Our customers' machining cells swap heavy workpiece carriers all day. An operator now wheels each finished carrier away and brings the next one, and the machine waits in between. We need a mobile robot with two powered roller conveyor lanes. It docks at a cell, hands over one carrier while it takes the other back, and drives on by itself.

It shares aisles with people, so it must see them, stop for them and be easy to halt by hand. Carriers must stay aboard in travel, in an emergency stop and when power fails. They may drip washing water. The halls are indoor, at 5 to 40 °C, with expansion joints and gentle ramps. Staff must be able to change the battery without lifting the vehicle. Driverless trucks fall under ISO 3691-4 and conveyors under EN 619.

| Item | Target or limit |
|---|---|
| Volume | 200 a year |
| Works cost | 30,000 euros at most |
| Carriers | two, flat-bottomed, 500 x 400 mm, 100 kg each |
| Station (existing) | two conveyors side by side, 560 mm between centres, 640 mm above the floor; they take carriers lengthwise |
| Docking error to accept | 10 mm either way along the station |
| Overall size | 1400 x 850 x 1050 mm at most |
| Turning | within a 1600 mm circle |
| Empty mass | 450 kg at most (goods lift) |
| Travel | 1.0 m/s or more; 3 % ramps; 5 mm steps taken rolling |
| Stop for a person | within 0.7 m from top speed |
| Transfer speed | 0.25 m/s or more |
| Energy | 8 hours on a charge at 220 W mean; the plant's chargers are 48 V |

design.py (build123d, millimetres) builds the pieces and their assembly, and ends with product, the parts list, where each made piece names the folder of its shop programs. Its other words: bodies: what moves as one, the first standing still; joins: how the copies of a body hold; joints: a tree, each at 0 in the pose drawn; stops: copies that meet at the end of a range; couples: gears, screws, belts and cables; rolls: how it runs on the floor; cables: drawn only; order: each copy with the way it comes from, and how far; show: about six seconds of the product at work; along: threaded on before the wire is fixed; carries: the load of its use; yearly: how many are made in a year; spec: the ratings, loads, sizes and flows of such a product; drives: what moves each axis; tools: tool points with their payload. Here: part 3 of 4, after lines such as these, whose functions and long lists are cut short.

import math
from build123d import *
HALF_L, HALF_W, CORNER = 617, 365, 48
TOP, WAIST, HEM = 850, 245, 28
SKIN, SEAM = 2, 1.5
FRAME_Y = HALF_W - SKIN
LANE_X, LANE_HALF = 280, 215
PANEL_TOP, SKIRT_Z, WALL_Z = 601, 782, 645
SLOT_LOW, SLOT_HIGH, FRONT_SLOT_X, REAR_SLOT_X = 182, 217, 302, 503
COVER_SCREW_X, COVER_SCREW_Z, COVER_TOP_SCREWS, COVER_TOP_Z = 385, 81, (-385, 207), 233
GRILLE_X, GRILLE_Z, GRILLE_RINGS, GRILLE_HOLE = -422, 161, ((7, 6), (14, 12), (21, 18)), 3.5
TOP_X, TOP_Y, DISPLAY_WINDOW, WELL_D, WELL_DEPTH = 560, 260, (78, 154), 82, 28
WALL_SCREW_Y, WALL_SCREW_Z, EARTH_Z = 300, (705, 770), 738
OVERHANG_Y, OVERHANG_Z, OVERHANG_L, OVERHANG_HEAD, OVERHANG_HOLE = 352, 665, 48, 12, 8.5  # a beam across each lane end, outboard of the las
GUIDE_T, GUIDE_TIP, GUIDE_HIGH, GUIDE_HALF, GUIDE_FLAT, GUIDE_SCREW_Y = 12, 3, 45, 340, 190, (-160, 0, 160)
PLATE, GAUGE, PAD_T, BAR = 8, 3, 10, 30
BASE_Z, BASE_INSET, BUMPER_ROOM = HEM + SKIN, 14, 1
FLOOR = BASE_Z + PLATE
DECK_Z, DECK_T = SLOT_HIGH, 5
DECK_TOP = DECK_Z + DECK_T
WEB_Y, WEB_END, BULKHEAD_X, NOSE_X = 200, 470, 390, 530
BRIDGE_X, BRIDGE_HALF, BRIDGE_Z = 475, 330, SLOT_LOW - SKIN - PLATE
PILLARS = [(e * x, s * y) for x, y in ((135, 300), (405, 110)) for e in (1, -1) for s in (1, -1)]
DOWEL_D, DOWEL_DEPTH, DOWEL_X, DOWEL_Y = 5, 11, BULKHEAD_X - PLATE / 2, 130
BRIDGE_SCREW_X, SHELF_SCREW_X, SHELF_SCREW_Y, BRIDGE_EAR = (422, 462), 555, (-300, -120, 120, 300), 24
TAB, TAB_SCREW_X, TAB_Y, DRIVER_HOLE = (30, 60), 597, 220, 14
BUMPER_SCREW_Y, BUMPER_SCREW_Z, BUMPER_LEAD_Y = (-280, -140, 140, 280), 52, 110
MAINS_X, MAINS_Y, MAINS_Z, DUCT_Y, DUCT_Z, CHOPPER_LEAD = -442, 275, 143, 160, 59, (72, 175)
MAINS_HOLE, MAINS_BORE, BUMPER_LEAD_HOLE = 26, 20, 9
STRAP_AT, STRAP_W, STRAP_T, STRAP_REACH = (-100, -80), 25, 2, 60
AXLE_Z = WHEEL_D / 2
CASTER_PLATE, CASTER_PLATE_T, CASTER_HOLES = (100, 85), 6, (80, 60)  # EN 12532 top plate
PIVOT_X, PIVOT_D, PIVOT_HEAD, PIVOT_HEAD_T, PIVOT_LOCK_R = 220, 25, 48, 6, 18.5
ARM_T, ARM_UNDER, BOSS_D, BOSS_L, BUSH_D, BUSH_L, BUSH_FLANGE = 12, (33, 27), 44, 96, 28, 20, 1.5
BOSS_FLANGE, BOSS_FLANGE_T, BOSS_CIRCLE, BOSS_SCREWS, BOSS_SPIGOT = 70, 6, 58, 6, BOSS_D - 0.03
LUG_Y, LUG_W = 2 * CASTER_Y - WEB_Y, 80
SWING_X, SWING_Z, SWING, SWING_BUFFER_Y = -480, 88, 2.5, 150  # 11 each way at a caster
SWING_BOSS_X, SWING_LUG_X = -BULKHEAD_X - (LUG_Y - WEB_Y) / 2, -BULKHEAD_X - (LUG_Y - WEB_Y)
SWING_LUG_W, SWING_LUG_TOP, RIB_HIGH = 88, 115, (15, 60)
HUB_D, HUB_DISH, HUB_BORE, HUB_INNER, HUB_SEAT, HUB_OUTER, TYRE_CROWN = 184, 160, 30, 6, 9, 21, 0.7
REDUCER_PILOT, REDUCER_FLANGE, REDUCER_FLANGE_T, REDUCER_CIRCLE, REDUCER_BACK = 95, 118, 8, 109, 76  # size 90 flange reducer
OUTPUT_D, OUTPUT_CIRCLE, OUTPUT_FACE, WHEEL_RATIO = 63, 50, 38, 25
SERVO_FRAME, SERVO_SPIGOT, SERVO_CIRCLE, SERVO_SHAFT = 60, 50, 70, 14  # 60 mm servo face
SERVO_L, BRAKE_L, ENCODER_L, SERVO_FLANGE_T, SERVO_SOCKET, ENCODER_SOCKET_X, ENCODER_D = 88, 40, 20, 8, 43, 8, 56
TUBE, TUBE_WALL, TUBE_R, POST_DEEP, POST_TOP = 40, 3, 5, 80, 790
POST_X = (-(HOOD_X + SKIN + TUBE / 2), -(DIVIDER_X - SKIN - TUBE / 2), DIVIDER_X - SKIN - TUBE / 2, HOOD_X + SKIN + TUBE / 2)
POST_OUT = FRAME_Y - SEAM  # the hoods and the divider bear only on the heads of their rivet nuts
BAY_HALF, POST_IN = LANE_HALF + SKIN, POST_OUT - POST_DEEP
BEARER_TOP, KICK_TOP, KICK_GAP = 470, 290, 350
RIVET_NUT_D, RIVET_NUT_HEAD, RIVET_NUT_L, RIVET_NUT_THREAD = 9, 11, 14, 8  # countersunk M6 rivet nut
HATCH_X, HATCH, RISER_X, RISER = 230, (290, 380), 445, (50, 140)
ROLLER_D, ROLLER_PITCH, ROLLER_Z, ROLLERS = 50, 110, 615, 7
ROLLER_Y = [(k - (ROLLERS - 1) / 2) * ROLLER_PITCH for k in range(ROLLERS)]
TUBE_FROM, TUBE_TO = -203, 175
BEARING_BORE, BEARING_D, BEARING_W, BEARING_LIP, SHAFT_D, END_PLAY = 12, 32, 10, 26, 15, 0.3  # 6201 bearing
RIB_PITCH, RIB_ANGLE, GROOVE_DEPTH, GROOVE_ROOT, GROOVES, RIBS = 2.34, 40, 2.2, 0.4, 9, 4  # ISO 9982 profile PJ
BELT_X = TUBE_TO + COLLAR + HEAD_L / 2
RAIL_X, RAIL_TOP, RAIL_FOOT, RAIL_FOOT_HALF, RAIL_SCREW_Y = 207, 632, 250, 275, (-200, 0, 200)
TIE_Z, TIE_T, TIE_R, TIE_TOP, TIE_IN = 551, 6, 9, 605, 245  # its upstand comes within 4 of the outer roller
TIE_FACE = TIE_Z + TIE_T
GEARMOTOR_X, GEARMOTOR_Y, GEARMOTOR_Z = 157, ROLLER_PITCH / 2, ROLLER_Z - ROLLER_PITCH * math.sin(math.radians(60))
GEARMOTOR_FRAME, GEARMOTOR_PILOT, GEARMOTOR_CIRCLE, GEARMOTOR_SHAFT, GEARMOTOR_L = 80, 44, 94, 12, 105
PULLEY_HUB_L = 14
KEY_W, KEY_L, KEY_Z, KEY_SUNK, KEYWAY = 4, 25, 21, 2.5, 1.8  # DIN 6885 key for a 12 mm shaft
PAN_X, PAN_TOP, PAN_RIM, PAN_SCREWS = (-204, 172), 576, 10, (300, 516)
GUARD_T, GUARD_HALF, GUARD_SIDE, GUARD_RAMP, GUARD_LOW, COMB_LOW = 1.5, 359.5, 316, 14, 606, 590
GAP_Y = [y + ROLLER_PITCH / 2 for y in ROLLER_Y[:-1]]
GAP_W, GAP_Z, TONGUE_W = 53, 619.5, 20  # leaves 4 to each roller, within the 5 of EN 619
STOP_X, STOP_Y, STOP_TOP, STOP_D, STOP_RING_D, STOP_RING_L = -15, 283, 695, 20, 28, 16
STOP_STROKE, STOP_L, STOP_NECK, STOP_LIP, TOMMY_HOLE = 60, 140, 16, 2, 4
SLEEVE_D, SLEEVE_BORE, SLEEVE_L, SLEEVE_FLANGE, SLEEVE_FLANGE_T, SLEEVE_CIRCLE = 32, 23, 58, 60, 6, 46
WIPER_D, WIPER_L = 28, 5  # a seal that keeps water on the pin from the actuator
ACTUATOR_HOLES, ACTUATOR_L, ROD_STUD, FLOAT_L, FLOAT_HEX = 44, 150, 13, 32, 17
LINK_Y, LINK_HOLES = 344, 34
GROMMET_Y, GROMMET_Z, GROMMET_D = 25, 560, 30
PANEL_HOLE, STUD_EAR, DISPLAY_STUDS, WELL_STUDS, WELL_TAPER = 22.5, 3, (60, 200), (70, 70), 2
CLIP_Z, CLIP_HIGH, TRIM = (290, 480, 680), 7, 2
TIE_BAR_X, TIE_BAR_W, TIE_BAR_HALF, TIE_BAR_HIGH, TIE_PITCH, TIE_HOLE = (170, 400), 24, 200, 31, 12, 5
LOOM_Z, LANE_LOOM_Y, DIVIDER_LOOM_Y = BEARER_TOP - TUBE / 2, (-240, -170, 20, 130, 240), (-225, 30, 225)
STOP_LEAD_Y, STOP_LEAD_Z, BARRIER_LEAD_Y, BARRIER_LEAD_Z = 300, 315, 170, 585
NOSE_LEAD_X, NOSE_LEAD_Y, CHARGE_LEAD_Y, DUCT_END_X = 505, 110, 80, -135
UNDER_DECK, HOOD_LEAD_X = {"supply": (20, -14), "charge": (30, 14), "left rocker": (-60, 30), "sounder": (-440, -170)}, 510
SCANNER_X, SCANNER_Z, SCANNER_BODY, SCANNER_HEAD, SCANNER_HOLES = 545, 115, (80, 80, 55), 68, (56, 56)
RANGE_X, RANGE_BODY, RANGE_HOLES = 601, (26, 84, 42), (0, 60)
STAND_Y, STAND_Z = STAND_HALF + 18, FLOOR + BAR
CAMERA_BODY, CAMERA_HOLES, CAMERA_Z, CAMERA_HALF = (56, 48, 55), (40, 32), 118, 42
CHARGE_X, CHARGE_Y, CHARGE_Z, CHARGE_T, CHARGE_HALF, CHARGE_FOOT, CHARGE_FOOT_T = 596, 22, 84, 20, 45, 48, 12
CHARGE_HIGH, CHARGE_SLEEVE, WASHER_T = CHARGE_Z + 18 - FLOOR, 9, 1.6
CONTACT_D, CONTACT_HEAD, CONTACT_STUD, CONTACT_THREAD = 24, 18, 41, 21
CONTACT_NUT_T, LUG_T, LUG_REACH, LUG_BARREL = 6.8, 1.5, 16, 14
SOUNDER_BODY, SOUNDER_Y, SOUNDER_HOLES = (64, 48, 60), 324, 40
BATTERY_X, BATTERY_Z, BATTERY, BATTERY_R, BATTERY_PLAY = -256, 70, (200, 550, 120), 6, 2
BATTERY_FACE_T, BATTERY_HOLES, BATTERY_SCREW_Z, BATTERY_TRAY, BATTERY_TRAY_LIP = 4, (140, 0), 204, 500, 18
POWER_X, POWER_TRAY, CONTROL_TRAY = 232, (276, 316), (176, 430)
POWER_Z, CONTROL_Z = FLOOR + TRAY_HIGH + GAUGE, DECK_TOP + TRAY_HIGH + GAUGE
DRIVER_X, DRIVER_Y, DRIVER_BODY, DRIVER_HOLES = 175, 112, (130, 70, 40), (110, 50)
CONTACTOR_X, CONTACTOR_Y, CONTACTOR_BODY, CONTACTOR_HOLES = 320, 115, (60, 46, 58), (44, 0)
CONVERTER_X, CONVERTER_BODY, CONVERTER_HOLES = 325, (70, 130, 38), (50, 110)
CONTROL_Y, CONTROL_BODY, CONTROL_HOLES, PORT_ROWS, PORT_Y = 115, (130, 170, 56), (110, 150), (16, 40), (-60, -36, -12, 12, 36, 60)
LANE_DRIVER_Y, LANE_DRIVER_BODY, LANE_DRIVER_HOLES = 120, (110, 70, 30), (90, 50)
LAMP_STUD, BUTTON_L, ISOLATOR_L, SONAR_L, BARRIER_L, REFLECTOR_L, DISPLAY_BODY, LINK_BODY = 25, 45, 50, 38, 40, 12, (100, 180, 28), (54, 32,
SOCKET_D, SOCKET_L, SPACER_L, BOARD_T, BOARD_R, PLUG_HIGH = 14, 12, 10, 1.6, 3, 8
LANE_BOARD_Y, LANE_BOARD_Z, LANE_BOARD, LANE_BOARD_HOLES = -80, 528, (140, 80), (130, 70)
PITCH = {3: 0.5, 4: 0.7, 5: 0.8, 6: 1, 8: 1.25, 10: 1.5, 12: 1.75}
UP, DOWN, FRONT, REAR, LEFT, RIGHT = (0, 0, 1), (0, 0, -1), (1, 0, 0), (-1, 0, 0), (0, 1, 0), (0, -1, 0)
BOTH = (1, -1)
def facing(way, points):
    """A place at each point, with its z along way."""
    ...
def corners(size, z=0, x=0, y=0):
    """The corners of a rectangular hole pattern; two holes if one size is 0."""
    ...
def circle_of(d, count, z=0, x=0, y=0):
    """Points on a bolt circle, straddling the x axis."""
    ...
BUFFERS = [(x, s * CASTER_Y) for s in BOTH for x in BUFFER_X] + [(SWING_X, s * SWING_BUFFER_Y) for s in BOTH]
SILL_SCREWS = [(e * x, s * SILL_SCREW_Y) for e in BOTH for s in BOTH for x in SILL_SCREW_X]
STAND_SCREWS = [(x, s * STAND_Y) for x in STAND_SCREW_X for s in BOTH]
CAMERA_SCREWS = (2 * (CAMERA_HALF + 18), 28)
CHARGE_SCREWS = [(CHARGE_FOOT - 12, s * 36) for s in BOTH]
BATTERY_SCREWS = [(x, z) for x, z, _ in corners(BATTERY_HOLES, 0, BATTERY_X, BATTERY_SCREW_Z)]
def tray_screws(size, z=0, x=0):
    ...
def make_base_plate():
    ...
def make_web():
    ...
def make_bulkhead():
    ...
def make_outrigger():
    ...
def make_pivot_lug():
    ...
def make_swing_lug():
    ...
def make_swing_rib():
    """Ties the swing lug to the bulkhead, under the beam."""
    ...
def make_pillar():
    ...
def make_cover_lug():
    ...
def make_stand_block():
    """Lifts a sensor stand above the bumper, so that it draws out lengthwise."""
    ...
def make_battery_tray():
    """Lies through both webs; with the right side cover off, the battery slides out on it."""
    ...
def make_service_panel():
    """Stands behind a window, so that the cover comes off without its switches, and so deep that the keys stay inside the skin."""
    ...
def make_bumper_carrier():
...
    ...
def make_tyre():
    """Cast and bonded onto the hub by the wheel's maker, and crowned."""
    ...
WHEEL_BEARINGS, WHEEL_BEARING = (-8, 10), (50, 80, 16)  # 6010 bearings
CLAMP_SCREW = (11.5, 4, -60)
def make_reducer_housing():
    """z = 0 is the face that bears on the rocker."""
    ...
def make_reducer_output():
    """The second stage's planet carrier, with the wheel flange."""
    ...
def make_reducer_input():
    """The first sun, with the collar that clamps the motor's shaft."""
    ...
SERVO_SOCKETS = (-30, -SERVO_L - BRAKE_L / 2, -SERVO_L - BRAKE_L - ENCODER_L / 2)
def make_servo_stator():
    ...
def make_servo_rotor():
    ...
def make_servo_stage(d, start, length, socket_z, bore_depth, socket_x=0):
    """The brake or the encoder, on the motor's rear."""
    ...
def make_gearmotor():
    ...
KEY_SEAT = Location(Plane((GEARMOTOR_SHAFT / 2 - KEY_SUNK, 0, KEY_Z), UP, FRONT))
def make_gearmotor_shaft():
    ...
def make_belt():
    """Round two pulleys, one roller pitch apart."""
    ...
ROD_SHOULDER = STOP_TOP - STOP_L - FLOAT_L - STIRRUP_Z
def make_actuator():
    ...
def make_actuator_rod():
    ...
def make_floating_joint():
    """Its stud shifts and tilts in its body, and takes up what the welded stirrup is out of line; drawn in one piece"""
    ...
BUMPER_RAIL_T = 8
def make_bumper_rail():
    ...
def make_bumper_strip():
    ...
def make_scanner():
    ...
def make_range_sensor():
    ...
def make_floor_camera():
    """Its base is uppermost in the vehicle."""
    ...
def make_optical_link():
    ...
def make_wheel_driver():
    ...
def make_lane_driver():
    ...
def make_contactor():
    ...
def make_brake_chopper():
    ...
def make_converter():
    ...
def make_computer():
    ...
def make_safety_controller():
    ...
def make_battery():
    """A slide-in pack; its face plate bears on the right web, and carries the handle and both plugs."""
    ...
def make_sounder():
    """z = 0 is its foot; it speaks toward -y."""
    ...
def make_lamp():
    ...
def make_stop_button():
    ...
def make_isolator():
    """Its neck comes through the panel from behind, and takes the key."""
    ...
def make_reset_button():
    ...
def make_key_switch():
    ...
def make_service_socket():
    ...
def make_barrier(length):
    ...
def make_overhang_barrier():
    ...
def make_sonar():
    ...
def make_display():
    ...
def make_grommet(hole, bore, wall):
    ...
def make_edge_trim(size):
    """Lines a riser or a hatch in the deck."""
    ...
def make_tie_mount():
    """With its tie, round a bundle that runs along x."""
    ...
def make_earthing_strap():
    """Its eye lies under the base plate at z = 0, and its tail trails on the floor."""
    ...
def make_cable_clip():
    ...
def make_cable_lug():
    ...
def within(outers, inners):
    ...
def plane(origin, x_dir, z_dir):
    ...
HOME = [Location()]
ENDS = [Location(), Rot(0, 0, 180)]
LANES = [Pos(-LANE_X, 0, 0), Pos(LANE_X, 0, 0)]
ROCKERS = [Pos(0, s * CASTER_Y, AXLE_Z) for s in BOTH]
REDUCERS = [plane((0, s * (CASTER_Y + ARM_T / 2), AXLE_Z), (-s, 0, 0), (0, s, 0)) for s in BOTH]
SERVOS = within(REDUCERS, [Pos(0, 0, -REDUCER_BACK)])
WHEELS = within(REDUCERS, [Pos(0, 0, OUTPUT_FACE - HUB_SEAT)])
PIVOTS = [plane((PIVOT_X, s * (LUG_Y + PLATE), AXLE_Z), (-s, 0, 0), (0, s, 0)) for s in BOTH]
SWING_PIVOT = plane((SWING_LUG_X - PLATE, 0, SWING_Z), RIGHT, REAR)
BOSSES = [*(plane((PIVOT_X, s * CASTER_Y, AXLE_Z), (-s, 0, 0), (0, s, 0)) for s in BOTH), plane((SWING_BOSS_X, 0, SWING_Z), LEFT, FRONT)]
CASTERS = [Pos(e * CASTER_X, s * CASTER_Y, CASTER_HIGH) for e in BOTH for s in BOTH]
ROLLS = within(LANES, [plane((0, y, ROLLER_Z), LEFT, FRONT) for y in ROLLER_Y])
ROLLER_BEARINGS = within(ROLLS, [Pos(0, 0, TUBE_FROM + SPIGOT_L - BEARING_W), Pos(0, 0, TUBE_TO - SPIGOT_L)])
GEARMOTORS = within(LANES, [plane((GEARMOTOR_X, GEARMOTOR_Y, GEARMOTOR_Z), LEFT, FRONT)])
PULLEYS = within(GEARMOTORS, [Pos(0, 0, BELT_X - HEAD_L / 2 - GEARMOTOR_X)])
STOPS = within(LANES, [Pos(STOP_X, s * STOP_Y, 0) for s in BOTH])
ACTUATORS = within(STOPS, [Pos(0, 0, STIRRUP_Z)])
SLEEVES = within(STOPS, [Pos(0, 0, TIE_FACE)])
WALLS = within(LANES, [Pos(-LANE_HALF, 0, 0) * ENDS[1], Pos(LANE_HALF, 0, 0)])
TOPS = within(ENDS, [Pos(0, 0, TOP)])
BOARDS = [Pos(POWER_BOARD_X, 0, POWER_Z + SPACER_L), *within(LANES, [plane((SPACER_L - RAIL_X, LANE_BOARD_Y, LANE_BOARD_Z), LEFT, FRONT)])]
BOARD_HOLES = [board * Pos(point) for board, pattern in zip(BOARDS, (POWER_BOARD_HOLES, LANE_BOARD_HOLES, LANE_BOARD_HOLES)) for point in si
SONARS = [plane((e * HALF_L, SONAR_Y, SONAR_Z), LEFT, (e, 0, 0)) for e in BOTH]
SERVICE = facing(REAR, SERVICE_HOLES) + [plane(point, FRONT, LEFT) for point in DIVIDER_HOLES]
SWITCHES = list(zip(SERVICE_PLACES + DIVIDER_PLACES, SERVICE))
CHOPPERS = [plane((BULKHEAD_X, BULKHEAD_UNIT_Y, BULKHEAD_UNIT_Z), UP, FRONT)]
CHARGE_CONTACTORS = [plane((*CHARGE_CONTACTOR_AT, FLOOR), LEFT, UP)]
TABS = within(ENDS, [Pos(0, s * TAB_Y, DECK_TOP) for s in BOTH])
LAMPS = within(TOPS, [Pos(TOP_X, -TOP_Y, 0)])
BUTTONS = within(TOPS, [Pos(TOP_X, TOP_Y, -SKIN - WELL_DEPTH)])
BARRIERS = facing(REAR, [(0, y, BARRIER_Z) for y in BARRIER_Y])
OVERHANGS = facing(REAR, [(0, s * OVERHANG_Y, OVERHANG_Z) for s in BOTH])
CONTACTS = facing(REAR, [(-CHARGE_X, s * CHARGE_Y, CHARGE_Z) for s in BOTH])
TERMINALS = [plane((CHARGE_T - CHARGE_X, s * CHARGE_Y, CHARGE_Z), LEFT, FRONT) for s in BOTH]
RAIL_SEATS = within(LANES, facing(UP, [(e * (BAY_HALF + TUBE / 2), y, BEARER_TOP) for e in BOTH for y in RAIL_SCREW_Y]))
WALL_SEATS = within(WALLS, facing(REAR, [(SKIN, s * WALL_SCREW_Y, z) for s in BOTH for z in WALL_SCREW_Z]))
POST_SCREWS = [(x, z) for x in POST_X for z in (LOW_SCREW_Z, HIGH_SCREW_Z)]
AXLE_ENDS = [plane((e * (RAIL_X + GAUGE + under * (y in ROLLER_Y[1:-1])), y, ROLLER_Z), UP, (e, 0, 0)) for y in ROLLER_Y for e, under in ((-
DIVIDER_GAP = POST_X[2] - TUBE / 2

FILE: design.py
# Tie mounts, by the piece that they are stuck to; each holds a bundle that runs along its x.
MOUNTS = {
    "Base plate": [plane((x, y, FLOOR), FRONT, UP) for x, y in [*((e * NOSE_LEAD_X, -BUMPER_LEAD_Y) for e in BOTH), (-NOSE_LEAD_X + 15, CHARGE_LEAD_Y), *((DUCT_END_X, s * DUCT_Y) for s in BOTH)]],
    "Bridge": [plane((e * NOSE_LEAD_X, s * NOSE_LEAD_Y, BRIDGE_Z), FRONT, DOWN) for e, s in ((1, 1), (-1, 1), (-1, -1))],
    "Deck": [*(plane((*at, DECK_Z), FRONT if name in ("supply", "charge") else LEFT, DOWN) for name, at in UNDER_DECK.items()), plane((HOOD_LEAD_X, 0, DECK_TOP), LEFT, UP)],
    "Post": [*within(LANES, [plane((-BAY_HALF, s * STOP_LEAD_Y, STOP_LEAD_Z), UP, FRONT) for s in BOTH]),
             *(plane((e * DIVIDER_GAP, s * STOP_LEAD_Y, OVERHANG_Z), LEFT, (-e, 0, 0)) for e in BOTH for s in BOTH)],
    "Cross tube": [*within(LANES, [plane((-BAY_HALF, y, LOOM_Z), LEFT, FRONT) for y in LANE_LOOM_Y]),
                   *(plane((e * DIVIDER_GAP, y, LOOM_Z), LEFT, (-e, 0, 0)) for e in BOTH for y in DIVIDER_LOOM_Y)],
    "Control tray": [plane((0, TIE_PITCH, CONTROL_Z), FRONT, UP)],
    "Idle rail": within(LANES, [plane((-RAIL_X - GAUGE, s * BARRIER_LEAD_Y, BARRIER_LEAD_Z), LEFT, REAR) for s in BOTH]),
}

# The pulley drives rollers 3 and 4, and each roller the next one outward: (driver, follower, track); None is the pulley.
BELT_RUNS = [(None, 3, -1), (3, 2, 1), (2, 1, -1), (1, 0, 1), (None, 4, 1), (4, 5, -1), (5, 6, 1)]


def belt_place(driver, follower, track):
    start = Vector(0, GEARMOTOR_Y, GEARMOTOR_Z) if driver is None else Vector(0, ROLLER_Y[driver], ROLLER_Z)
    along = Vector(0, ROLLER_Y[follower], ROLLER_Z) - start
    return plane(start + (BELT_X + track * (RIBS + 1) / 2 * RIB_PITCH, 0, 0), along.cross(Vector(FRONT)), FRONT)


def behind(places, depth):
    """Places for nuts, so far behind a panel's face."""
    return within(places, [Pos(0, 0, -depth) * Rot(180, 0, 0)])


def on_sides(points, y):
    """Places on both long sides, from (x, z)."""
    return [place for s in BOTH for place in facing((0, s, 0), [(x, s * y, z) for x, z in points])]


AT = {
    "Base plate": [Pos(0, 0, BASE_Z)],
    "Web": [Pos(0, s * (WEB_Y - PLATE / 2), 0) for s in BOTH],
    "Bulkhead": [Pos(e * DOWEL_X, 0, 0) for e in BOTH],
    "Outrigger": [Pos(-DOWEL_X, 0, 0) * end for end in ENDS],
    "Pivot lug": [Pos(PIVOT_X, s * (LUG_Y + PLATE / 2), AXLE_Z) for s in BOTH],
    "Swing lug": [Pos(SWING_LUG_X - PLATE / 2, 0, SWING_Z)],
    "Swing rib": [Pos(0, s * (SWING_LUG_W - PLATE) / 2, FLOOR) for s in BOTH],
    "Pillar": [Pos(x, y, FLOOR) for x, y in PILLARS],
    "Cover lug": within(ENDS, [Pos(e * COVER_SCREW_X, FRAME_Y - BAR / 2, FLOOR) for e in BOTH]),
    "Stand block": within(ENDS, [Pos(0, s * STAND_Y, FLOOR + BAR / 2) for s in BOTH]),
    "Battery tray": [Pos(BATTERY_X, -WEB_Y, BATTERY_Z - GAUGE)],
    "Bumper carrier": ENDS,
    "Service panel": HOME,
    "Bumper rail": ENDS,
    "Bumper strip": ENDS,
    "Bumper screw": within(ENDS, facing(REAR, [(HALF_L - BASE_INSET - GAUGE, y, BUMPER_SCREW_Z) for y in BUMPER_SCREW_Y])),
    "Mains grommet": facing(REAR, [(PLATE - BULKHEAD_X, y, z) for y, z in ((-MAINS_Y, MAINS_Z), (-DUCT_Y, DUCT_Z), (DUCT_Y, DUCT_Z))]) + facing(LEFT, [(MAINS_X, -WEB_Y, MAINS_Z)])
                     + facing(REAR, [(BULKHEAD_X, *CHOPPER_LEAD)]),
    "Earthing strap": [Pos(*STRAP_AT, BASE_Z)],
    "Strap screw": facing(DOWN, [(*STRAP_AT, BASE_Z - STRAP_T)]),
    **{name: [place for other, place in SWITCHES if other == name] for name, _ in SWITCHES},
    "Service ring nut": SERVICE[:1] + behind(SERVICE[1:], GAUGE),
    "Brake chopper": CHOPPERS,
    "Charge contactor": CHARGE_CONTACTORS,
    "Bulkhead unit screw": within(CHOPPERS, facing(DOWN, corners(CONTACTOR_HOLES, -PLATE))),
    "Charge contactor screw": within(CHARGE_CONTACTORS, facing(DOWN, corners(CONTACTOR_HOLES, -PLATE))),
    "Buffer": [Pos(x, y, FLOOR) for x, y in BUFFERS],
    "Rocker arm": ROCKERS,
    "Rocker boss": BOSSES[:2],
    "Swing beam": [Pos(SWING_X, 0, SWING_Z)],
    "Swing boss": BOSSES[2:],
    "Boss screw": [boss * Pos(point) for boss, seat in zip(BOSSES, (ROCKER_SEAT, ROCKER_SEAT, SWING_SEAT)) for point in circle_of(BOSS_CIRCLE, BOSS_SCREWS, seat + BOSS_FLANGE_T)],
    "Rocker pad": CASTERS,
    "Pivot bush": within(BOSSES, [Pos(0, 0, BOSS_L / 2), Rot(180, 0, 0) * Pos(0, 0, BOSS_L / 2)]),
    "Pivot pin": [*PIVOTS, SWING_PIVOT],
    "Pivot screw": within([*PIVOTS, SWING_PIVOT], [Pos(0, -PIVOT_LOCK_R, PIVOT_HEAD_T)]),
    "Caster plate": CASTERS,
    "Caster fork": CASTERS,
    "Caster wheels": within(CASTERS, facing(LEFT, [CASTER_AXLE])),
    "Caster screw": within(CASTERS, facing(DOWN, corners(CASTER_HOLES, -CASTER_PLATE_T))),
    "Reducer housing": REDUCERS,
    "Reducer output": REDUCERS,
    "Reducer input": REDUCERS,
    "Wheel bearing outer ring": within(REDUCERS, [Pos(0, 0, z) for z in WHEEL_BEARINGS]),
    "Wheel bearing inner ring": within(REDUCERS, [Pos(0, 0, z) for z in WHEEL_BEARINGS]),
    "Reducer lip seal": within(REDUCERS, [Pos(0, 0, 27)]),
    "Reducer screw": within(REDUCERS, facing(UP, circle_of(REDUCER_CIRCLE, 8, REDUCER_FLANGE_T))),
    "Wheel motor stator": SERVOS,
    "Wheel motor rotor": SERVOS,
    "Wheel brake": SERVOS,
    "Wheel encoder": SERVOS,
    "Collar screw": within(REDUCERS, facing(LEFT, [CLAMP_SCREW])),
    "Motor screw": within(SERVOS, facing(DOWN, circle_of(SERVO_CIRCLE, 4, -SERVO_FLANGE_T))),
    "Wheel hub": WHEELS,
    "Tyre": WHEELS,
    "Wheel screw": within(WHEELS, facing(UP, circle_of(OUTPUT_CIRCLE, 8, HUB_OUTER))),
    "Camera bracket": [Pos(0, 0, FLOOR)],
    "Floor camera": [Pos(0, 0, CAMERA_Z) * Rot(180, 0, 0)],
    "Camera screw": facing(UP, corners(CAMERA_HOLES, CAMERA_Z + GAUGE)),
    "Charge block": [Pos(-CHARGE_X, 0, FLOOR)],
    "Charge contact": CONTACTS,
    "Contact washer": TERMINALS,
    "Contact nut": within(TERMINALS, [Pos(0, 0, WASHER_T)]),
    "Cable lug": within(TERMINALS, [Pos(0, 0, WASHER_T + CONTACT_NUT_T)]),
    "Lug nut": within(TERMINALS, [Pos(0, 0, WASHER_T + CONTACT_NUT_T + LUG_T)]),
    "Charge block sleeve": [Pos(x - CHARGE_X, y, FLOOR) for x, y in CHARGE_SCREWS],
    "Charge block washer": [Pos(x - CHARGE_X, y, FLOOR + CHARGE_FOOT_T) for x, y in CHARGE_SCREWS],
    "Charge block screw": [Pos(x - CHARGE_X, y, FLOOR + CHARGE_FOOT_T + WASHER_T) for x, y in CHARGE_SCREWS],
    "Sensor stand": within(ENDS, [Pos(0, 0, STAND_Z)]),
    "Laser scanner": within(ENDS, [Pos(SCANNER_X, 0, SCANNER_Z)]),
    "Range sensor": within(ENDS, [Pos(RANGE_X, 0, SCANNER_Z)]),
    "Sensor screw": within(ENDS, facing(DOWN, corners(SCANNER_HOLES, SCANNER_Z - GAUGE, SCANNER_X) + corners(RANGE_HOLES, SCANNER_Z - GAUGE, RANGE_X))),
    "Battery": HOME,
    "Battery screw": facing(RIGHT, [(x, -WEB_Y - BATTERY_FACE_T, z) for x, z in BATTERY_SCREWS]),
    "Power tray": [Pos(POWER_X, 0, FLOOR)],
    "Wheel driver": [Pos(DRIVER_X, s * DRIVER_Y, POWER_Z) for s in BOTH],

    "Contactor": [Pos(CONTACTOR_X, s * CONTACTOR_Y, POWER_Z) for s in BOTH],
    "Converter": [Pos(CONVERTER_X, 0, POWER_Z)],
    "Power unit screw": facing(DOWN, [(POWER_X + x, y, POWER_Z - GAUGE) for x, y, _ in POWER_UNIT_HOLES]),
    "Power board": BOARDS[:1],
    "Lane board": BOARDS[1:],
    "Board spacer": within(BOARD_HOLES, [Pos(0, 0, -SPACER_L)]),
    "Board screw": within(BOARD_HOLES, [Pos(0, 0, BOARD_T)]),
    "Foot screw": [*within(ENDS, facing(UP, [(x, y, STAND_Z + GAUGE) for x, y in STAND_SCREWS])),
                   *facing(UP, corners(CAMERA_SCREWS, FLOOR + GAUGE) + tray_screws(POWER_TRAY, FLOOR + GAUGE, POWER_X))],
    "Sounder": [plane((-BULKHEAD_X, -SOUNDER_Y, GRILLE_Z), UP, REAR)],
    "Sounder screw": facing(FRONT, [(PLATE - BULKHEAD_X, -SOUNDER_Y, GRILLE_Z + s * SOUNDER_HOLES / 2) for s in BOTH]),
    "Bridge": within(ENDS, [Pos(0, 0, BRIDGE_Z)]),
    "Front baffle": [Pos(0, 0, BRIDGE_Z + PLATE)],
    "Rear baffle": [ENDS[1] * Pos(0, 0, BRIDGE_Z + PLATE)],
    "Bridge screw": within(ENDS, facing(UP, [(x, s * (WEB_Y - PLATE / 2), BRIDGE_Z + PLATE) for x in BRIDGE_SCREW_X for s in BOTH])),
    "Front cover": ENDS[:1],
    "Rear cover": ENDS[1:],
    "Front shelf": [Pos(0, 0, SLOT_LOW - SKIN)],
    "Rear shelf": [ENDS[1] * Pos(0, 0, SLOT_LOW - SKIN)],
    "Shelf screw": within(ENDS, facing(UP, [(SHELF_SCREW_X, y, SLOT_LOW) for y in SHELF_SCREW_Y])),
    "Cover tab": TABS,
    "Tab screw": within(TABS, [Pos(TAB_SCREW_X, 0, GAUGE)]),
    "Ultrasonic sensor": SONARS,
    "Cover ring nut": behind(SONARS, SKIN),
    "Left sill": ENDS,
    "Right sill": ENDS,
    "Sill screw": facing(DOWN, [(x, y, HEM) for x, y in SILL_SCREWS]),
    "Side cover": [Pos(0, s * (HALF_W - SKIN / 2), 0) for s in BOTH],
    "Side cover screw": on_sides(COVER_SCREWS, HALF_W),
    "Dowel": [Pos(e * DOWEL_X, DOWEL_Y, DECK_Z - DOWEL_DEPTH) for e in BOTH],
    "Deck": [Pos(0, 0, DECK_Z)],
    "Post": [Pos(x, s * (POST_IN + POST_DEEP / 2), DECK_TOP) * end for s, end in zip(BOTH, ENDS) for x in POST_X],
    "Lifting pad": [Pos(x, y, z) for x, y, z in corners((2 * POST_X[3], POST_IN + POST_OUT), POST_TOP)],
    "Divider panel": HOME,
    "Cross tube": [Pos(x, 0, BEARER_TOP - TUBE / 2) for x in POST_X],
    "Side tie": within(LANES, [Pos(0, s * (POST_OUT - TUBE / 2), BEARER_TOP - TUBE / 2) for s in BOTH]),
    "Kick rail": within(LANES, [Pos(0, s * (FRAME_Y - PLATE / 2), DECK_TOP) for s in BOTH]),
    "Rivet nut": RAIL_SEATS + WALL_SEATS,
    "Skin rivet nut": on_sides(POST_SCREWS, FRAME_Y),
    "Edge trim": [Pos(e * RISER_X, 0, DECK_Z) for e in BOTH],
    "Hatch trim": [Pos(e * HATCH_X, 0, DECK_Z) for e in BOTH],
    "Tie bar": [Pos(e * x, 0, DECK_TOP) for e in BOTH for x in TIE_BAR_X],
    "Tie bar screw": facing(UP, TIE_BAR_SCREWS),
    "Tie mount": [place for places in MOUNTS.values() for place in places],
    "Deck washer": [Pos(x, y, DECK_TOP) for x, y in PILLARS],
    "Deck screw": [Pos(x, y, DECK_TOP + 2) for x, y in PILLARS],
    "Control tray": [Pos(0, 0, DECK_TOP)],
    "Navigation computer": [Pos(0, CONTROL_Y, CONTROL_Z)],
    "Safety controller": [Pos(0, -CONTROL_Y, CONTROL_Z)],
    "Control unit screw": facing(DOWN, [(x, y, CONTROL_Z - GAUGE) for x, y, _ in CONTROL_UNIT_HOLES]),
    "Control tray screw": facing(UP, tray_screws(CONTROL_TRAY, DECK_TOP + GAUGE)),
    "Drive rail": LANES,
    "Idle rail": LANES,
    "Left tie": LANES,
    "Right tie": LANES,
    "Motor bracket": GEARMOTORS,
    "Stirrup": ACTUATORS,
    "Rail screw": within(RAIL_SEATS, [Pos(0, 0, GAUGE)]),
    "Lane gearmotor": GEARMOTORS,
    "Lane gearmotor shaft": GEARMOTORS,
    "Gearmotor screw": within(GEARMOTORS, facing(DOWN, circle_of(GEARMOTOR_CIRCLE, 4, -8))),
    "Pulley": PULLEYS,
    "Pulley key": within(GEARMOTORS, [KEY_SEAT]),
    "Pulley set screw": within(PULLEYS, facing(FRONT, [(GEARMOTOR_SHAFT / 2 - KEY_SUNK + KEY_W + 6, 0, -PULLEY_HUB_L / 2)])),
    "Roller tube": within(ROLLS, [Pos(0, 0, TUBE_FROM)]),
    "Roller cap": within(ROLLS, [Pos(0, 0, TUBE_FROM) * Rot(180, 0, 0)]),
    "Roller head": within(ROLLS, [Pos(0, 0, TUBE_TO)]),
    "Roller axle": ROLLS,
    "Roller bearing outer ring": ROLLER_BEARINGS,
    "Roller bearing inner ring": ROLLER_BEARINGS,
    "Axle screw": within(LANES, AXLE_ENDS),
    "Belt": within(LANES, [belt_place(*run) for run in BELT_RUNS]),
    "Belt guard": LANES,
    "Guard comb": LANES,
    "Tongue bar": LANES,
    "Gap plate": within(LANES, [Pos(0, y, GAP_Z) for y in GAP_Y[1:-1]]),
    "Stop plate": within(LANES, [Pos(0, GAP_Y[-1], GAP_Z), Pos(0, GAP_Y[0], GAP_Z + GAUGE) * Rot(180, 0, 0)]),
    "Drip pan": within(LANES, [Pos(0, 0, TIE_FACE)]),
    "Pan screw": within(LANES, facing(UP, corners(PAN_SCREWS, TIE_FACE + GUARD_T))),
    "Stop sleeve": SLEEVES,
    "Stop bush": within(SLEEVES, [Pos(0, 0, 1 - GAUGE), Pos(0, 0, SLEEVE_L - WIPER_L - 1 - BUSH_L)]),
    "Stop wiper": within(SLEEVES, [Pos(0, 0, SLEEVE_L - WIPER_L)]),
    "Sleeve screw": within(SLEEVES, facing(UP, circle_of(SLEEVE_CIRCLE, 4, SLEEVE_FLANGE_T))),
    "Stop actuator": ACTUATORS,
    "Stop actuator rod": ACTUATORS,
    "Actuator screw": within(ACTUATORS, facing(DOWN, corners((ACTUATOR_HOLES, ACTUATOR_HOLES), -6))),
    "Floating joint": within(ACTUATORS, [Pos(0, 0, ROD_SHOULDER)]),
    "Stop pin": within(STOPS, [Pos(0, 0, STOP_TOP - STOP_L)]),
    "Stop ring": within(STOPS, [Pos(0, 0, STOP_TOP - STOP_L + STOP_RING_Z)]),
    "Optical link": within(LANES, [Pos(0, s * LINK_Y, TIE_Z) * Rot(180, 0, 0) for s in BOTH]),
    "Link screw": within(LANES, facing(UP, [point for s in BOTH for point in corners((LINK_HOLES, 0), TIE_FACE, 0, s * LINK_Y)])),
    "Lane driver": within(LANES, [plane((-RAIL_X, LANE_DRIVER_Y, LANE_BOARD_Z), LEFT, FRONT)]),
    "Lane driver screw": within(LANES, facing(REAR, [(-RAIL_X - GAUGE, y, z) for y, z in LANE_DRIVER_SCREWS])),
    "Grommet": within(LANES, facing(REAR, [(-RAIL_X, GROMMET_Y, GROMMET_Z)])),
    "Hood wall": WALLS[::3],
    "Divider wall": WALLS[1:3],
    "Guide strip": within(WALLS, [plane((0, 0, WALL_Z + GUIDE_HIGH / 2), LEFT, REAR)]),
    "Guide screw": within(WALLS, facing(FRONT, [(SKIN, y, WALL_Z + GUIDE_HIGH / 2) for y in GUIDE_SCREW_Y])),
    "Light barrier": within(WALLS[::2], BARRIERS),
    "Reflector": within(WALLS[1::2], BARRIERS),
    "Barrier nut": behind(within(WALLS, BARRIERS), SKIN),
    "Overhang barrier": within(WALLS[1:3], OVERHANGS),
    "Overhang nut": behind(within(WALLS[1:3], OVERHANGS), SKIN + TUBE),
    "Overhang reflector": within(WALLS[::3], OVERHANGS),
    "Earth screw": within(WALLS, facing(REAR, [(0, 0, EARTH_Z)])),
    "Earth lock washer": within(WALLS, facing(FRONT, [(SKIN, 0, EARTH_Z)])),
    "Earth nut": within(WALLS, facing(FRONT, [(SKIN + 1, 0, EARTH_Z)])),
    "Wall screw": within(WALL_SEATS, [Pos(0, 0, SKIN)]),
    "Hood": ENDS,
    "Hood top": TOPS,
    "Hood skirt": ENDS,
    "Clinch stud": within(TOPS, facing(DOWN, STUDS + SKIRT_STUDS)),
    "Stud nut": within(TOPS, behind(facing(UP, STUDS), SKIN + STUD_EAR) + behind(facing(UP, SKIRT_STUDS), 2 * SKIN)),
    "Display": within(TOPS, [Pos(TOP_X, 0, -SKIN)]),
    "Stop well": within(TOPS, [Pos(TOP_X, TOP_Y, -SKIN)]),
    "Emergency stop button": BUTTONS,
    "Button ring nut": behind(BUTTONS, GAUGE),
    "Signal lamp": LAMPS,
    "Lamp ring nut": behind(LAMPS, SKIN),
    "Cable clip": within(ENDS, [plane((HALF_L - SKIN, y, z), UP, REAR) for y in (TOP_Y, 0, -TOP_Y) for z in CLIP_Z]),
    "Divider cover": HOME,
    "Side panel": within(LANES, [Pos(0, s * (HALF_W - SKIN / 2), 0) for s in BOTH]),
    "Skin screw": on_sides(POST_SCREWS, HALF_W),
    "Panel screw": on_sides([(e * LANE_X + x, z) for e in BOTH for x, z in PANEL_SCREWS], HALF_W),
}


def placed(name, piece):
    return [place * piece for place in AT[name]]


if __name__ == "__main__":
    assembly = Compound(children=[
        *placed("Base plate", make_base_plate()),  # Base plate
        *placed("Web", make_web()),  # Web
        *placed("Bulkhead", make_bulkhead()),  # Bulkhead
        *placed("Outrigger", make_outrigger()),  # Outrigger
        *placed("Pivot lug", make_pivot_lug()),  # Pivot lug
        *placed("Swing lug", make_swing_lug()),  # Swing lug
        *placed("Swing rib", make_swing_rib()),  # Swing rib
        *placed("Pillar", make_pillar()),  # Pillar
        *placed("Cover lug", make_cover_lug()),  # Cover lug
        *placed("Stand block", make_stand_block()),  # Stand block
        *placed("Battery tray", make_battery_tray()),  # Battery tray
        *placed("Bumper carrier", make_bumper_carrier()),  # Bumper carrier
        *placed("Service panel", make_service_panel()),  # Service panel
        *placed("Bumper rail", make_bumper_rail()),  # Bumper rail
        *placed("Bumper strip", make_bumper_strip()),  # Bumper strip
        *placed("Bumper screw", make_button_screw(5, 10)),  # Bumper screw
        *placed("Mains grommet", make_grommet(MAINS_HOLE, MAINS_BORE, PLATE)),  # Mains grommet
        *placed("Earthing strap", make_earthing_strap()),  # Earthing strap
        *placed("Strap screw", make_button_screw(5, 10)),  # Strap screw
        *placed("Isolator", make_isolator()),  # Isolator
        *placed("Brake release switch", make_key_switch()),  # Brake release switch
        *placed("Battery switch", make_key_switch()),  # Battery switch
        *placed("Reset button", make_reset_button()),  # Reset button
        *placed("Service socket", make_service_socket()),  # Service socket
        *placed("Charge socket", make_service_socket()),  # Charge socket
        *placed("Service ring nut", make_nut(22, 27, 5)),  # Service ring nut
        *placed("Brake chopper", make_brake_chopper()),  # Brake chopper
        *placed("Charge contactor", make_contactor()),  # Charge contactor
        *placed("Bulkhead unit screw", make_cap_screw(4, 14)),  # Bulkhead unit screw
        *placed("Charge contactor screw", make_cap_screw(4, 14)),  # Charge contactor screw
        *placed("Buffer", make_buffer()),  # Buffer
        *placed("Rocker arm", make_rocker_arm()),  # Rocker arm
        *placed("Rocker boss", make_rocker_boss()),  # Rocker boss
        *placed("Swing beam", make_swing_beam()),  # Swing beam
        *placed("Swing boss", make_swing_boss()),  # Swing boss
        *placed("Boss screw", make_cap_screw(5, 16)),  # Boss screw
        *placed("Rocker pad", make_rocker_pad()),  # Rocker pad
        *placed("Pivot bush", make_pivot_bush()),  # Pivot bush
        *placed("Pivot pin", make_pivot_pin()),  # Pivot pin
        *placed("Pivot screw", make_cap_screw(6, 12)),  # Pivot screw
        *placed("Caster plate", make_caster_plate()),  # Caster plate
        *placed("Caster fork", make_caster_fork()),  # Caster fork
        *placed("Caster wheels", make_caster_wheels()),  # Caster wheels
        *placed("Caster screw", make_hexagon_screw(8, 16)),  # Caster screw
        *placed("Reducer housing", make_reducer_housing()),  # Reducer housing
        *placed("Reducer output", make_reducer_output()),  # Reducer output
        *placed("Reducer input", make_reducer_input()),  # Reducer input
        *placed("Wheel bearing outer ring", make_ring(61, *WHEEL_BEARING[1:])),  # Wheel bearing outer ring
        *placed("Wheel bearing inner ring", make_ring(WHEEL_BEARING[0], 60.8, WHEEL_BEARING[2])),  # Wheel bearing inner ring
        *placed("Reducer lip seal", make_ring(OUTPUT_D, WHEEL_BEARING[1], 5)),  # Reducer lip seal
        *placed("Reducer screw", make_cap_screw(5, 16)),  # Reducer screw
        *placed("Wheel motor stator", make_servo_stator()),  # Wheel motor stator
        *placed("Wheel motor rotor", make_servo_rotor()),  # Wheel motor rotor
        *placed("Wheel brake", make_servo_stage(SERVO_FRAME, SERVO_L, BRAKE_L, SERVO_SOCKETS[1], BRAKE_L)),  # Wheel brake
        *placed("Wheel encoder", make_servo_stage(ENCODER_D, SERVO_L + BRAKE_L, ENCODER_L, SERVO_SOCKETS[2], 12, ENCODER_SOCKET_X)),  # Wheel encoder
        *placed("Collar screw", make_cap_screw(4, 14)),  # Collar screw
        *placed("Motor screw", make_cap_screw(5, 16)),  # Motor screw
        *placed("Wheel hub", make_wheel_hub()),  # Wheel hub
        *placed("Tyre", make_tyre()),  # Tyre
        *placed("Wheel screw", make_cap_screw(6, 20)),  # Wheel screw
        *placed("Camera bracket", make_camera_bracket()),  # Camera bracket
        *placed("Floor camera", make_floor_camera()),  # Floor camera
        *placed("Camera screw", make_button_screw(4, 8)),  # Camera screw
        *placed("Charge block", make_charge_block()),  # Charge block
        *placed("Charge contact", make_charge_contact()),  # Charge contact
        *placed("Contact washer", make_ring(8.4, 16, WASHER_T)),  # Contact washer
        *placed("Contact nut", make_nut(8, 13, CONTACT_NUT_T)),  # Contact nut
        *placed("Cable lug", make_cable_lug()),  # Cable lug
        *placed("Lug nut", make_lock_nut(8, 13, CONTACT_NUT_T, 9.2)),  # Lug nut
        *placed("Charge block sleeve", make_ring(6.4, CHARGE_SLEEVE, CHARGE_FOOT_T)),  # Charge block sleeve
        *placed("Charge block washer", make_ring(6.4, 12, WASHER_T)),  # Charge block washer
        *placed("Charge block screw", make_cap_screw(6, 20)),  # Charge block screw
        *placed("Sensor stand", make_sensor_stand()),  # Sensor stand
        *placed("Laser scanner", make_scanner()),  # Laser scanner
        *placed("Range sensor", make_range_sensor()),  # Range sensor
        *placed("Sensor screw", make_button_screw(4, 8)),  # Sensor screw
        *placed("Battery", make_battery()),  # Battery
        *placed("Battery screw", make_cap_screw(6, 12)),  # Battery screw
        *placed("Power tray", make_power_tray()),  # Power tray
        *placed("Wheel driver", make_wheel_driver()),  # Wheel driver
        *placed("Contactor", make_contactor()),  # Contactor
        *placed("Converter", make_converter()),  # Converter
        *placed("Power unit screw", make_button_screw(4, 8)),  # Power unit screw
        *placed("Power board", make_power_board()),  # Power board
        *placed("Lane board", make_lane_board()),  # Lane board
        *placed("Board spacer", make_spacer()),  # Board spacer
        *placed("Board screw", make_cap_screw(3, 6)),  # Board screw
        *placed("Foot screw", make_button_screw(6, 10)),  # Foot screw
        *placed("Sounder", make_sounder()),  # Sounder
        *placed("Sounder screw", make_cap_screw(4, 14)),  # Sounder screw
        *placed("Bridge", make_bridge()),  # Bridge
        *placed("Front baffle", make_front_baffle()),  # Front baffle
        *placed("Rear baffle", make_rear_baffle()),  # Rear baffle
        *placed("Bridge screw", make_countersunk_screw(4, 16)),  # Bridge screw
        *placed("Front cover", make_front_cover()),  # Front cover
        *placed("Rear cover", make_rear_cover()),  # Rear cover
        *placed("Front shelf", make_front_shelf()),  # Front shelf
        *placed("Rear shelf", make_rear_shelf()),  # Rear shelf
        *placed("Shelf screw", make_button_screw(5, 10)),  # Shelf screw
        *placed("Cover tab", make_cover_tab()),  # Cover tab
        *placed("Tab screw", make_button_screw(5, 8)),  # Tab screw
        *placed("Ultrasonic sensor", make_sonar()),  # Ultrasonic sensor
        *placed("Cover ring nut", make_nut(22, 27, 5)),  # Cover ring nut
        *placed("Left sill", make_left_sill()),  # Left sill
        *placed("Right sill", make_right_sill()),  # Right sill
        *placed("Sill screw", make_button_screw(5, 10)),  # Sill screw
        *placed("Side cover", make_side_cover()),  # Side cover
        *placed("Side cover screw", make_button_screw(8, 10)),  # Side cover screw
        *placed("Dowel", make_rod(DOWEL_D, 16)),  # Dowel
        *placed("Deck", make_deck()),  # Deck
        *placed("Post", make_post()),  # Post
        *placed("Lifting pad", make_lifting_pad()),  # Lifting pad
        *placed("Divider panel", make_divider_panel()),  # Divider panel
        *placed("Cross tube", make_cross_tube()),  # Cross tube
        *placed("Side tie", make_side_tie()),  # Side tie
        *placed("Kick rail", make_kick_rail()),  # Kick rail
        *placed("Rivet nut", make_rivet_nut()),  # Rivet nut
        *placed("Skin rivet nut", make_skin_rivet_nut()),  # Skin rivet nut
        *placed("Edge trim", make_edge_trim(RISER)),  # Edge trim
        *placed("Hatch trim", make_edge_trim(HATCH)),  # Hatch trim
        *placed("Tie bar", make_tie_bar()),  # Tie bar
        *placed("Tie bar screw", make_button_screw(5, 8)),  # Tie bar screw
        *placed("Tie mount", make_tie_mount()),  # Tie mount
        *placed("Deck washer", make_ring(10.5, 20, 2)),  # Deck washer
        *placed("Deck screw", make_cap_screw(10, 20)),  # Deck screw
        *placed("Control tray", make_control_tray()),  # Control tray
        *placed("Navigation computer", make_computer()),  # Navigation computer
        *placed("Safety controller", make_safety_controller()),  # Safety controller
        *placed("Control unit screw", make_button_screw(4, 8)),  # Control unit screw
        *placed("Control tray screw", make_button_screw(5, 8)),  # Control tray screw
        *placed("Drive rail", make_drive_rail()),  # Drive rail
        *placed("Idle rail", make_idle_rail()),  # Idle rail
        *placed("Left tie", make_left_tie()),  # Left tie
        *placed("Right tie", make_right_tie()),  # Right tie
        *placed("Motor bracket", make_motor_bracket()),  # Motor bracket
        *placed("Stirrup", make_stirrup()),  # Stirrup
        *placed("Rail screw", make_button_screw(6, 16)),  # Rail screw
        *placed("Lane gearmotor", make_gearmotor()),  # Lane gearmotor
        *placed("Lane gearmotor shaft", make_gearmotor_shaft()),  # Lane gearmotor shaft
        *placed("Gearmotor screw", make_cap_screw(5, 14)),  # Gearmotor screw
        *placed("Pulley", make_pulley()),  # Pulley
        *placed("Pulley key", make_key()),  # Pulley key
        *placed("Pulley set screw", make_set_screw(5, 6)),  # Pulley set screw
        *placed("Roller tube", make_roller_tube()),  # Roller tube
        *placed("Roller cap", make_roller_cap()),  # Roller cap
        *placed("Roller head", make_roller_head()),  # Roller head
        *placed("Roller axle", make_roller_axle()),  # Roller axle
        *placed("Roller bearing outer ring", make_outer_ring()),  # Roller bearing outer ring
        *placed("Roller bearing inner ring", make_ring(BEARING_BORE, 18.4, BEARING_W)),  # Roller bearing inner ring
        *placed("Axle screw", make_hexagon_screw(8, 16)),  # Axle screw
        *placed("Belt", make_belt()),  # Belt
        *placed("Belt guard", make_belt_guard()),  # Belt guard
        *placed("Guard comb", make_guard_comb()),  # Guard comb
        *placed("Tongue bar", make_tongue_bar()),  # Tongue bar
        *placed("Gap plate", make_gap_plate()),  # Gap plate
        *placed("Stop plate", make_stop_plate()),  # Stop plate
        *placed("Drip pan", make_drip_pan()),  # Drip pan
        *placed("Pan screw", make_button_screw(5, 8)),  # Pan screw
        *placed("Stop sleeve", make_stop_sleeve()),  # Stop sleeve
        *placed("Stop bush", make_ring(STOP_D, SLEEVE_BORE, BUSH_L)),  # Stop bush
        *placed("Stop wiper", make_ring(STOP_D, WIPER_D, WIPER_L)),  # Stop wiper
        *placed("Sleeve screw", make_cap_screw(5, 12)),  # Sleeve screw
        *placed("Stop actuator", make_actuator()),  # Stop actuator
        *placed("Stop actuator rod", make_actuator_rod()),  # Stop actuator rod
        *placed("Actuator screw", make_cap_screw(4, 10)),  # Actuator screw
        *placed("Floating joint", make_floating_joint()),  # Floating joint
        *placed("Stop pin", make_stop_pin()),  # Stop pin
        *placed("Stop ring", make_ring(STOP_NECK, STOP_RING_D, STOP_RING_L)),  # Stop ring
        *placed("Optical link", make_optical_link()),  # Optical link
        *placed("Link screw", make_button_screw(4, 12)),  # Link screw
        *placed("Lane driver", make_lane_driver()),  # Lane driver
        *placed("Lane driver screw", make_button_screw(4, 8)),  # Lane driver screw
        *placed("Grommet", make_grommet(GROMMET_D, 24, GAUGE)),  # Grommet
        *placed("Hood wall", make_hood_wall()),  # Hood wall
        *placed("Divider wall", make_divider_wall()),  # Divider wall
        *placed("Guide strip", make_guide_strip()),  # Guide strip
        *placed("Guide screw", make_button_screw(5, 12)),  # Guide screw
        *placed("Light barrier", make_barrier(BARRIER_L)),  # Light barrier
        *placed("Reflector", make_barrier(REFLECTOR_L)),  # Reflector
        *placed("Barrier nut", make_nut(12, 18, 6)),  # Barrier nut
        *placed("Overhang barrier", make_overhang_barrier()),  # Overhang barrier
        *placed("Overhang nut", make_nut(8, 13, 4)),  # Overhang nut
        *placed("Overhang reflector", make_rod(OVERHANG_HEAD + 2, 1)),  # Overhang reflector
        *placed("Earth screw", make_button_screw(6, 10)),  # Earth screw
        *placed("Earth lock washer", make_ring(6.4, 11, 1)),  # Earth lock washer
        *placed("Earth nut", make_nut(6, 10, 5.2)),  # Earth nut
        *placed("Wall screw", make_button_screw(6, 16)),  # Wall screw
        *placed("Hood", make_hood()),  # Hood
        *placed("Hood top", make_hood_top()),  # Hood top
        *placed("Hood skirt", make_hood_skirt()),  # Hood skirt
        *placed("Clinch stud", make_rod(4, 12)),  # Clinch stud
        *placed("Stud nut", make_lock_nut(4, 7, 3.2, 5)),  # Stud nut
        *placed("Display", make_display()),  # Display
        *placed("Stop well", make_stop_well()),  # Stop well
        *placed("Emergency stop button", make_stop_button()),  # Emergency stop button
        *placed("Button ring nut", make_nut(22, 27, 5)),  # Button ring nut
        *placed("Signal lamp", make_lamp()),  # Signal lamp
        *placed("Lamp ring nut", make_nut(22, 27, 5)),  # Lamp ring nut
        *placed("Cable clip", make_cable_clip()),  # Cable clip
        *placed("Divider cover", make_divider_cover()),  # Divider cover
        *placed("Side panel", make_side_panel()),  # Side panel
        *placed("Skin screw", make_button_screw(6, 16)),  # Skin screw
        *placed("Panel screw", make_button_screw(6, 8)),  # Panel screw
    ])


# The product

def copies(name, share=0, of=1):
    """The names of a piece's copies, or of one of their equal shares (a side, an end, a lane)."""
    count = len(AT[name]) // of
    return [f"{name}-{k + 1}" for k in range(share * count, (share + 1) * count)]


def shares(names, share, of):
    return [copy for name in names for copy in copies(name, share, of)]


def made(name, material, finish, **more):
    return {name: {"folder": name.lower().replace(" ", "_"), "material": material, "finish": finish, **more}}


def bought(name, what, finish=None, grams=None, **more):
    return {name: {"bought": what, **({"finish": finish} if finish else {}), **({"grams": grams} if grams else {}), **more}}


def threads(d, points, depth, male=False, pitch=None, way=UP):
    """Threads that run from each point along way."""
    return [{"male": male, "d": d, "pitch": pitch or PITCH[d], "from": list(point), "to": list(Vector(point) + Vector(way) * depth)} for point in points]


S235, S355, DC01, FREE_CUTTING = "mild steel S235", "structural steel S355", "steel DC01", "free-cutting steel 11SMnPb30"
ORANGE, GREY, DARK, BLACK = "#f47b2e paint", "#4a4d52 paint", "#26282a paint", "black plastic"
REDUCER = "planetary reducer 25:1, size 90, flange output on two 6010 bearings"
SERVO = "servo motor 48 V 400 W 1.27 N m 3000 rpm, with spring-applied safety brake 2.5 N m for 600 J a stop, and two-channel safety encoder"
GEARMOTOR = "brushless gear motor 48 V 60 W 3000 rpm 25:1, with Hall encoder"
ACTUATOR = "self-locking screw actuator 24 V 24 W 100 N, stroke 60, with potentiometer, end switches and a signal switch for the top"
WHEEL = "flange-mounted drive wheel 200 x 50, 500 kg, cast polyurethane bonded to an iron hub"
CASTER = "twin-wheel swivel castor 75 mm, 200 kg"
BUMPER = "safety edge 35 x 22 on aluminium rail, with lead"
ORIGIN = [(0, 0, 0)]
RING_NUT = dict(what="ring nut M22 x 1.5", finish="zinc steel", grams=10, threads=threads(22, ORIGIN, 5, pitch=1.5))


def barrel(length, d=22, pitch=1.5):
    return threads(d, ORIGIN, length, True, pitch, DOWN)


def cased(name, what, finish, grams, pattern):
    return bought(name, what, finish, grams, threads=threads(4, corners(pattern), 7))

SCREWS = {
    "ISO4762 M3x6": ["Board screw"], "ISO4762 M4x10": ["Actuator screw"], "ISO4762 M4x14": ["Collar screw", "Bulkhead unit screw", "Charge contactor screw", "Sounder screw"],
    "ISO4762 M5x12": ["Sleeve screw"], "ISO4762 M5x14": ["Gearmotor screw"], "ISO4762 M5x16": ["Reducer screw", "Motor screw", "Boss screw"],
    "ISO4762 M6x12": ["Pivot screw", "Battery screw"], "ISO4762 M6x20": ["Wheel screw", "Charge block screw"], "ISO4762 M10x20": ["Deck screw"],
    "ISO7380 M4x8": ["Camera screw", "Sensor screw", "Power unit screw", "Control unit screw", "Lane driver screw"], "ISO7380 M4x12": ["Link screw"],
    "ISO7380 M5x8": ["Control tray screw", "Pan screw", "Tab screw", "Tie bar screw"], "ISO7380 M5x10": ["Bumper screw", "Shelf screw", "Sill screw", "Strap screw"], "ISO7380 M5x12": ["Guide screw"],
    "ISO7380 M6x8": ["Panel screw"], "ISO7380 M6x10": ["Foot screw", "Earth screw"], "ISO7380 M6x16": ["Rail screw", "Wall screw", "Skin screw"],
    "ISO7380 M8x10": ["Side cover screw"],
    "ISO4017 M8x16": ["Axle screw", "Caster screw"], "ISO10642 M4x16": ["Bridge screw"], "ISO4026 M5x6": ["Pulley set screw"],
}
DRY_SCREWS = ("Guide screw", "Earth screw", "Strap screw", "Board screw")
FRAME_PIECES = ["Base plate", "Web", "Bulkhead", "Outrigger", "Pivot lug", "Swing lug", "Swing rib", "Pillar", "Cover lug", "Bumper carrier", "Rocker arm", "Rocker pad",
                "Stand block", "Battery tray", "Service panel", "Sensor stand", "Camera bracket", "Deck", "Post", "Lifting pad", "Divider panel", "Cross tube", "Side tie", "Kick rail"]
DARK_PIECES = ["Bridge", "Front baffle", "Rear baffle", "Drive rail", "Idle rail", "Motor bracket", "Gap plate", "Stop plate", "Tongue bar"]
SKIN_PIECES = ["Front cover", "Rear cover", "Front shelf", "Rear shelf", "Left sill", "Right sill", "Side cover", "Hood", "Hood top", "Divider cover", "Side panel"]

PIECES = [
    *(made(name, S235, GREY) for name in FRAME_PIECES),
    *(made(name, S235, DARK) for name in DARK_PIECES),
    *(made(name, S355, DARK) for name in ("Left tie", "Right tie", "Stirrup")),  # 100 kg that meets a stop stresses them to 46 MPa at creep speed, and after a fault, at full speed, to about 290
    made("Swing beam", S355, GREY),
    *(made(name, DC01, ORANGE) for name in SKIN_PIECES),
    made("Cover tab", S235, ORANGE),
    *(made(name, DC01, DARK) for name in ("Hood wall", "Hood skirt", "Divider wall", "Belt guard", "Guard comb", "Drip pan")),
    *(made(name, FREE_CUTTING, "blackened steel") for name in ("Roller cap", "Roller head", "Pulley", "Rocker boss", "Swing boss")),
    *(made(name, "aluminium 5052-H32", "aluminium") for name in ("Power tray", "Control tray", "Tie bar")),
    *(made(name, "FR4", "green") for name in ("Power board", "Lane board")),
    made("Pivot pin", "alloy steel 42CrMo4", "blackened steel"),
    made("Charge block", "acetal (POM)", BLACK),
    made("Charge contact", "brass C360", "brass", threads=threads(8, [(0, 0, -CONTACT_STUD)], CONTACT_THREAD, True)),
    made("Roller tube", "stainless steel 304", "stainless steel"),
    made("Roller axle", FREE_CUTTING, "zinc steel"),
    made("Stop sleeve", "aluminium 6061-T6", "black anodised aluminium"),
    made("Stop pin", "alloy steel 42CrMo4", "blackened steel"),
    made("Guide strip", "acetal (POM)", "#3c3e40 plastic"),
    made("Stop well", "PC-ABS", BLACK),
    *(bought(name, size + " with thread lock" * (name not in DRY_SCREWS), "blackened steel") for size, names in SCREWS.items() for name in names),
    bought("Contact washer", "ISO7089 M8"),
    bought("Contact nut", "ISO4032 M8"),
    bought("Cable lug", "90 degree ring lug M8 for 6 mm2", "tinned copper", 7, material="copper"),
    bought("Lug nut", "ISO7040 M8"),
    bought("Rivet nut", "countersunk knurled rivet nut M6", "zinc steel", 3, set=True, threads=threads(6, [(0, 0, -RIVET_NUT_L)], RIVET_NUT_THREAD)),
    bought("Skin rivet nut", "flat-head knurled rivet nut M6", "zinc steel", 4, set=True, threads=threads(6, [(0, 0, -RIVET_NUT_L)], RIVET_NUT_THREAD)),
    bought("Pulley key", "parallel key DIN 6885 A 4 x 4 x 25", "steel", 3),
    bought("Earth nut", "ISO4032 M6"),
    bought("Earth lock washer", "serrated lock washer 6.4 x 11", "zinc steel", 0.5),
    bought("Stud nut", "ISO10511 M4"),
    bought("Barrier nut", "ISO4035 M12x1"),
    bought("Overhang nut", "ISO4035 M8x1"),
    bought("Deck washer", "ISO7089 M10"),
    bought("Charge block washer", "ISO7089 M6"),
    bought("Charge block sleeve", "steel spacer sleeve 6.4 x 9 x 12", "zinc steel", 3),
    bought("Dowel", "ISO2338 5x16"),
    bought("Clinch stud", "STUD M4x12", ORANGE),
    *(bought(name, **RING_NUT) for name in ("Cover ring nut", "Service ring nut", "Button ring nut", "Lamp ring nut")),
    bought("Board spacer", "hexagon spacer M3 x 10, male and female", "brass", 2, threads=threads(3, ORIGIN, 6, True, way=DOWN) + threads(3, [(0, 0, SPACER_L)], 7, way=DOWN)),
    bought("Roller bearing outer ring", "BEARING 6201"),  # ordered as 6201-2RS C3
    bought("Roller bearing inner ring", "BEARING 6201"),
    bought("Pivot bush", "flanged PTFE-lined bush 25 x 28 x 21.5", "bronze", 26, material="phosphor bronze"),
    bought("Stop bush", "PTFE-lined bush 20 x 23 x 20", "bronze", 16, material="phosphor bronze"),
    bought("Stop wiper", "wiper seal 20 x 28 x 5", "black rubber", 2, material="rubber NBR"),
    bought("Buffer", "polyurethane buffer 20 x 20 with M8 stud", "black rubber", 15, threads=threads(8, ORIGIN, PLATE, True, way=DOWN)),
    bought("Belt", "elastic ribbed belt 4 PJ 314", "black rubber", 10, material="rubber"),
    bought("Grommet", "open grommet 30 x 24", "black rubber", 4, material="rubber"),
    bought("Mains grommet", "open grommet 26 x 20", "black rubber", 4, material="rubber"),
    bought("Edge trim", "edge trim for 5 mm plate", "black rubber", 8, material="rubber EPDM"),
    bought("Hatch trim", "edge trim for 5 mm plate", "black rubber", 30, material="rubber EPDM"),
    bought("Tie mount", "self-adhesive cable tie mount 25 x 25, with its tie", BLACK, 2.5, material="PA6"),
    bought("Earthing strap", "antistatic earthing strap 25 x 2, conductive rubber on a steel cord, with a pressed metal eye", "black rubber", 10, material="rubber NBR"),
    bought("Cable clip", "self-adhesive cable clip 5 mm", BLACK, 1.5, material="PA6"),
    bought("Stop ring", "polyurethane buffer ring 16 x 28 x 16, 90 Shore A, 6 J", "black rubber", 8, material="TPU"),
    bought("Caster plate", CASTER, "zinc steel", 650),
    bought("Caster fork", CASTER, "zinc steel", 650),
    bought("Caster wheels", CASTER, BLACK, 700),
    bought("Wheel hub", WHEEL, GREY, 4350, material="cast iron"),
    bought("Tyre", WHEEL, "black rubber", 290, material="TPU"),
    bought("Reducer housing", REDUCER, "steel", 1900, threads=threads(5, circle_of(SERVO_CIRCLE, 4, -REDUCER_BACK), 11)),
    bought("Reducer output", REDUCER, "steel", 1500, threads=threads(6, circle_of(OUTPUT_CIRCLE, 8, OUTPUT_FACE), 10, way=DOWN)),
    bought("Reducer input", REDUCER, "steel", 180, threads=threads(4, [(CLAMP_SCREW[0], -0.5, CLAMP_SCREW[2])], 12, way=RIGHT)),
    bought("Wheel bearing outer ring", REDUCER, "steel", 170),
    bought("Wheel bearing inner ring", REDUCER, "steel", 90),
    bought("Reducer lip seal", REDUCER, "black rubber", 15, material="rubber NBR"),
    bought("Wheel motor stator", SERVO, DARK, 950),
    bought("Wheel motor rotor", SERVO, "steel", 400),
    bought("Wheel brake", SERVO, "steel", 620),
    bought("Wheel encoder", SERVO, BLACK, 90),
    bought("Lane gearmotor", GEARMOTOR, "aluminium", 1700),
    bought("Lane gearmotor shaft", GEARMOTOR, "steel", 150),
    bought("Stop actuator", ACTUATOR, "aluminium", 550),
    bought("Stop actuator rod", ACTUATOR, "steel", 110, threads=threads(8, [(0, 0, ROD_SHOULDER)], ROD_STUD, True)),
    bought("Floating joint", "floating joint M8, 1 mm and 5 deg each way", "zinc steel", 45, threads=threads(8, ORIGIN, ROD_STUD + 1) + threads(8, [(0, 0, FLOAT_L)], ROD_STUD, True)),
    bought("Bumper rail", BUMPER, DARK, 350, material="aluminium 6063-T6", threads=threads(5, [(HALF_L - BASE_INSET, y, BUMPER_SCREW_Z) for y in BUMPER_SCREW_Y], BUMPER_RAIL_T, way=FRONT)),
    bought("Bumper strip", BUMPER, "black rubber", 400, material="rubber EPDM"),
    bought("Battery", "LiFePO4 battery 48 V 45 Ah with BMS protection, thermistor, 80 A fuse, main relay for a remote switch, and wake-up by a charger", "#2b4f8a paint", 24000),
    cased("Laser scanner", "safety laser scanner 270 deg 24 V 6 W", BLACK, 800, SCANNER_HOLES),
    cased("Range sensor", "time-of-flight sensor 24 V 3 W", BLACK, 150, RANGE_HOLES),
    cased("Floor camera", "floor code camera with ring light 24 V 4 W", BLACK, 250, CAMERA_HOLES),
    cased("Optical link", "optical data link sensor 24 V 1 W", BLACK, 70, (LINK_HOLES, 0)),
    cased("Wheel driver", "servo driver 48 V 15 A, 35 A peak, with CAN, 24 V logic supply, quick-stop input and safe torque off", "aluminium", 550, DRIVER_HOLES),
    cased("Lane driver", "brushless motor driver 48 V 5 A, with a brake input and an open-collector output of the Hall pulses; it also brakes the motor when its enable input drops", "aluminium", 250, LANE_DRIVER_HOLES),
    cased("Contactor", "DC contactor 48 V 80 A with mirror contact, coil 24 V 3 W with suppressor", BLACK, 250, CONTACTOR_HOLES),
    cased("Charge contactor", "two-pole DC contactor 48 V 40 A with mirror contact, coil 24 V 3 W with suppressor", BLACK, 250, CONTACTOR_HOLES),
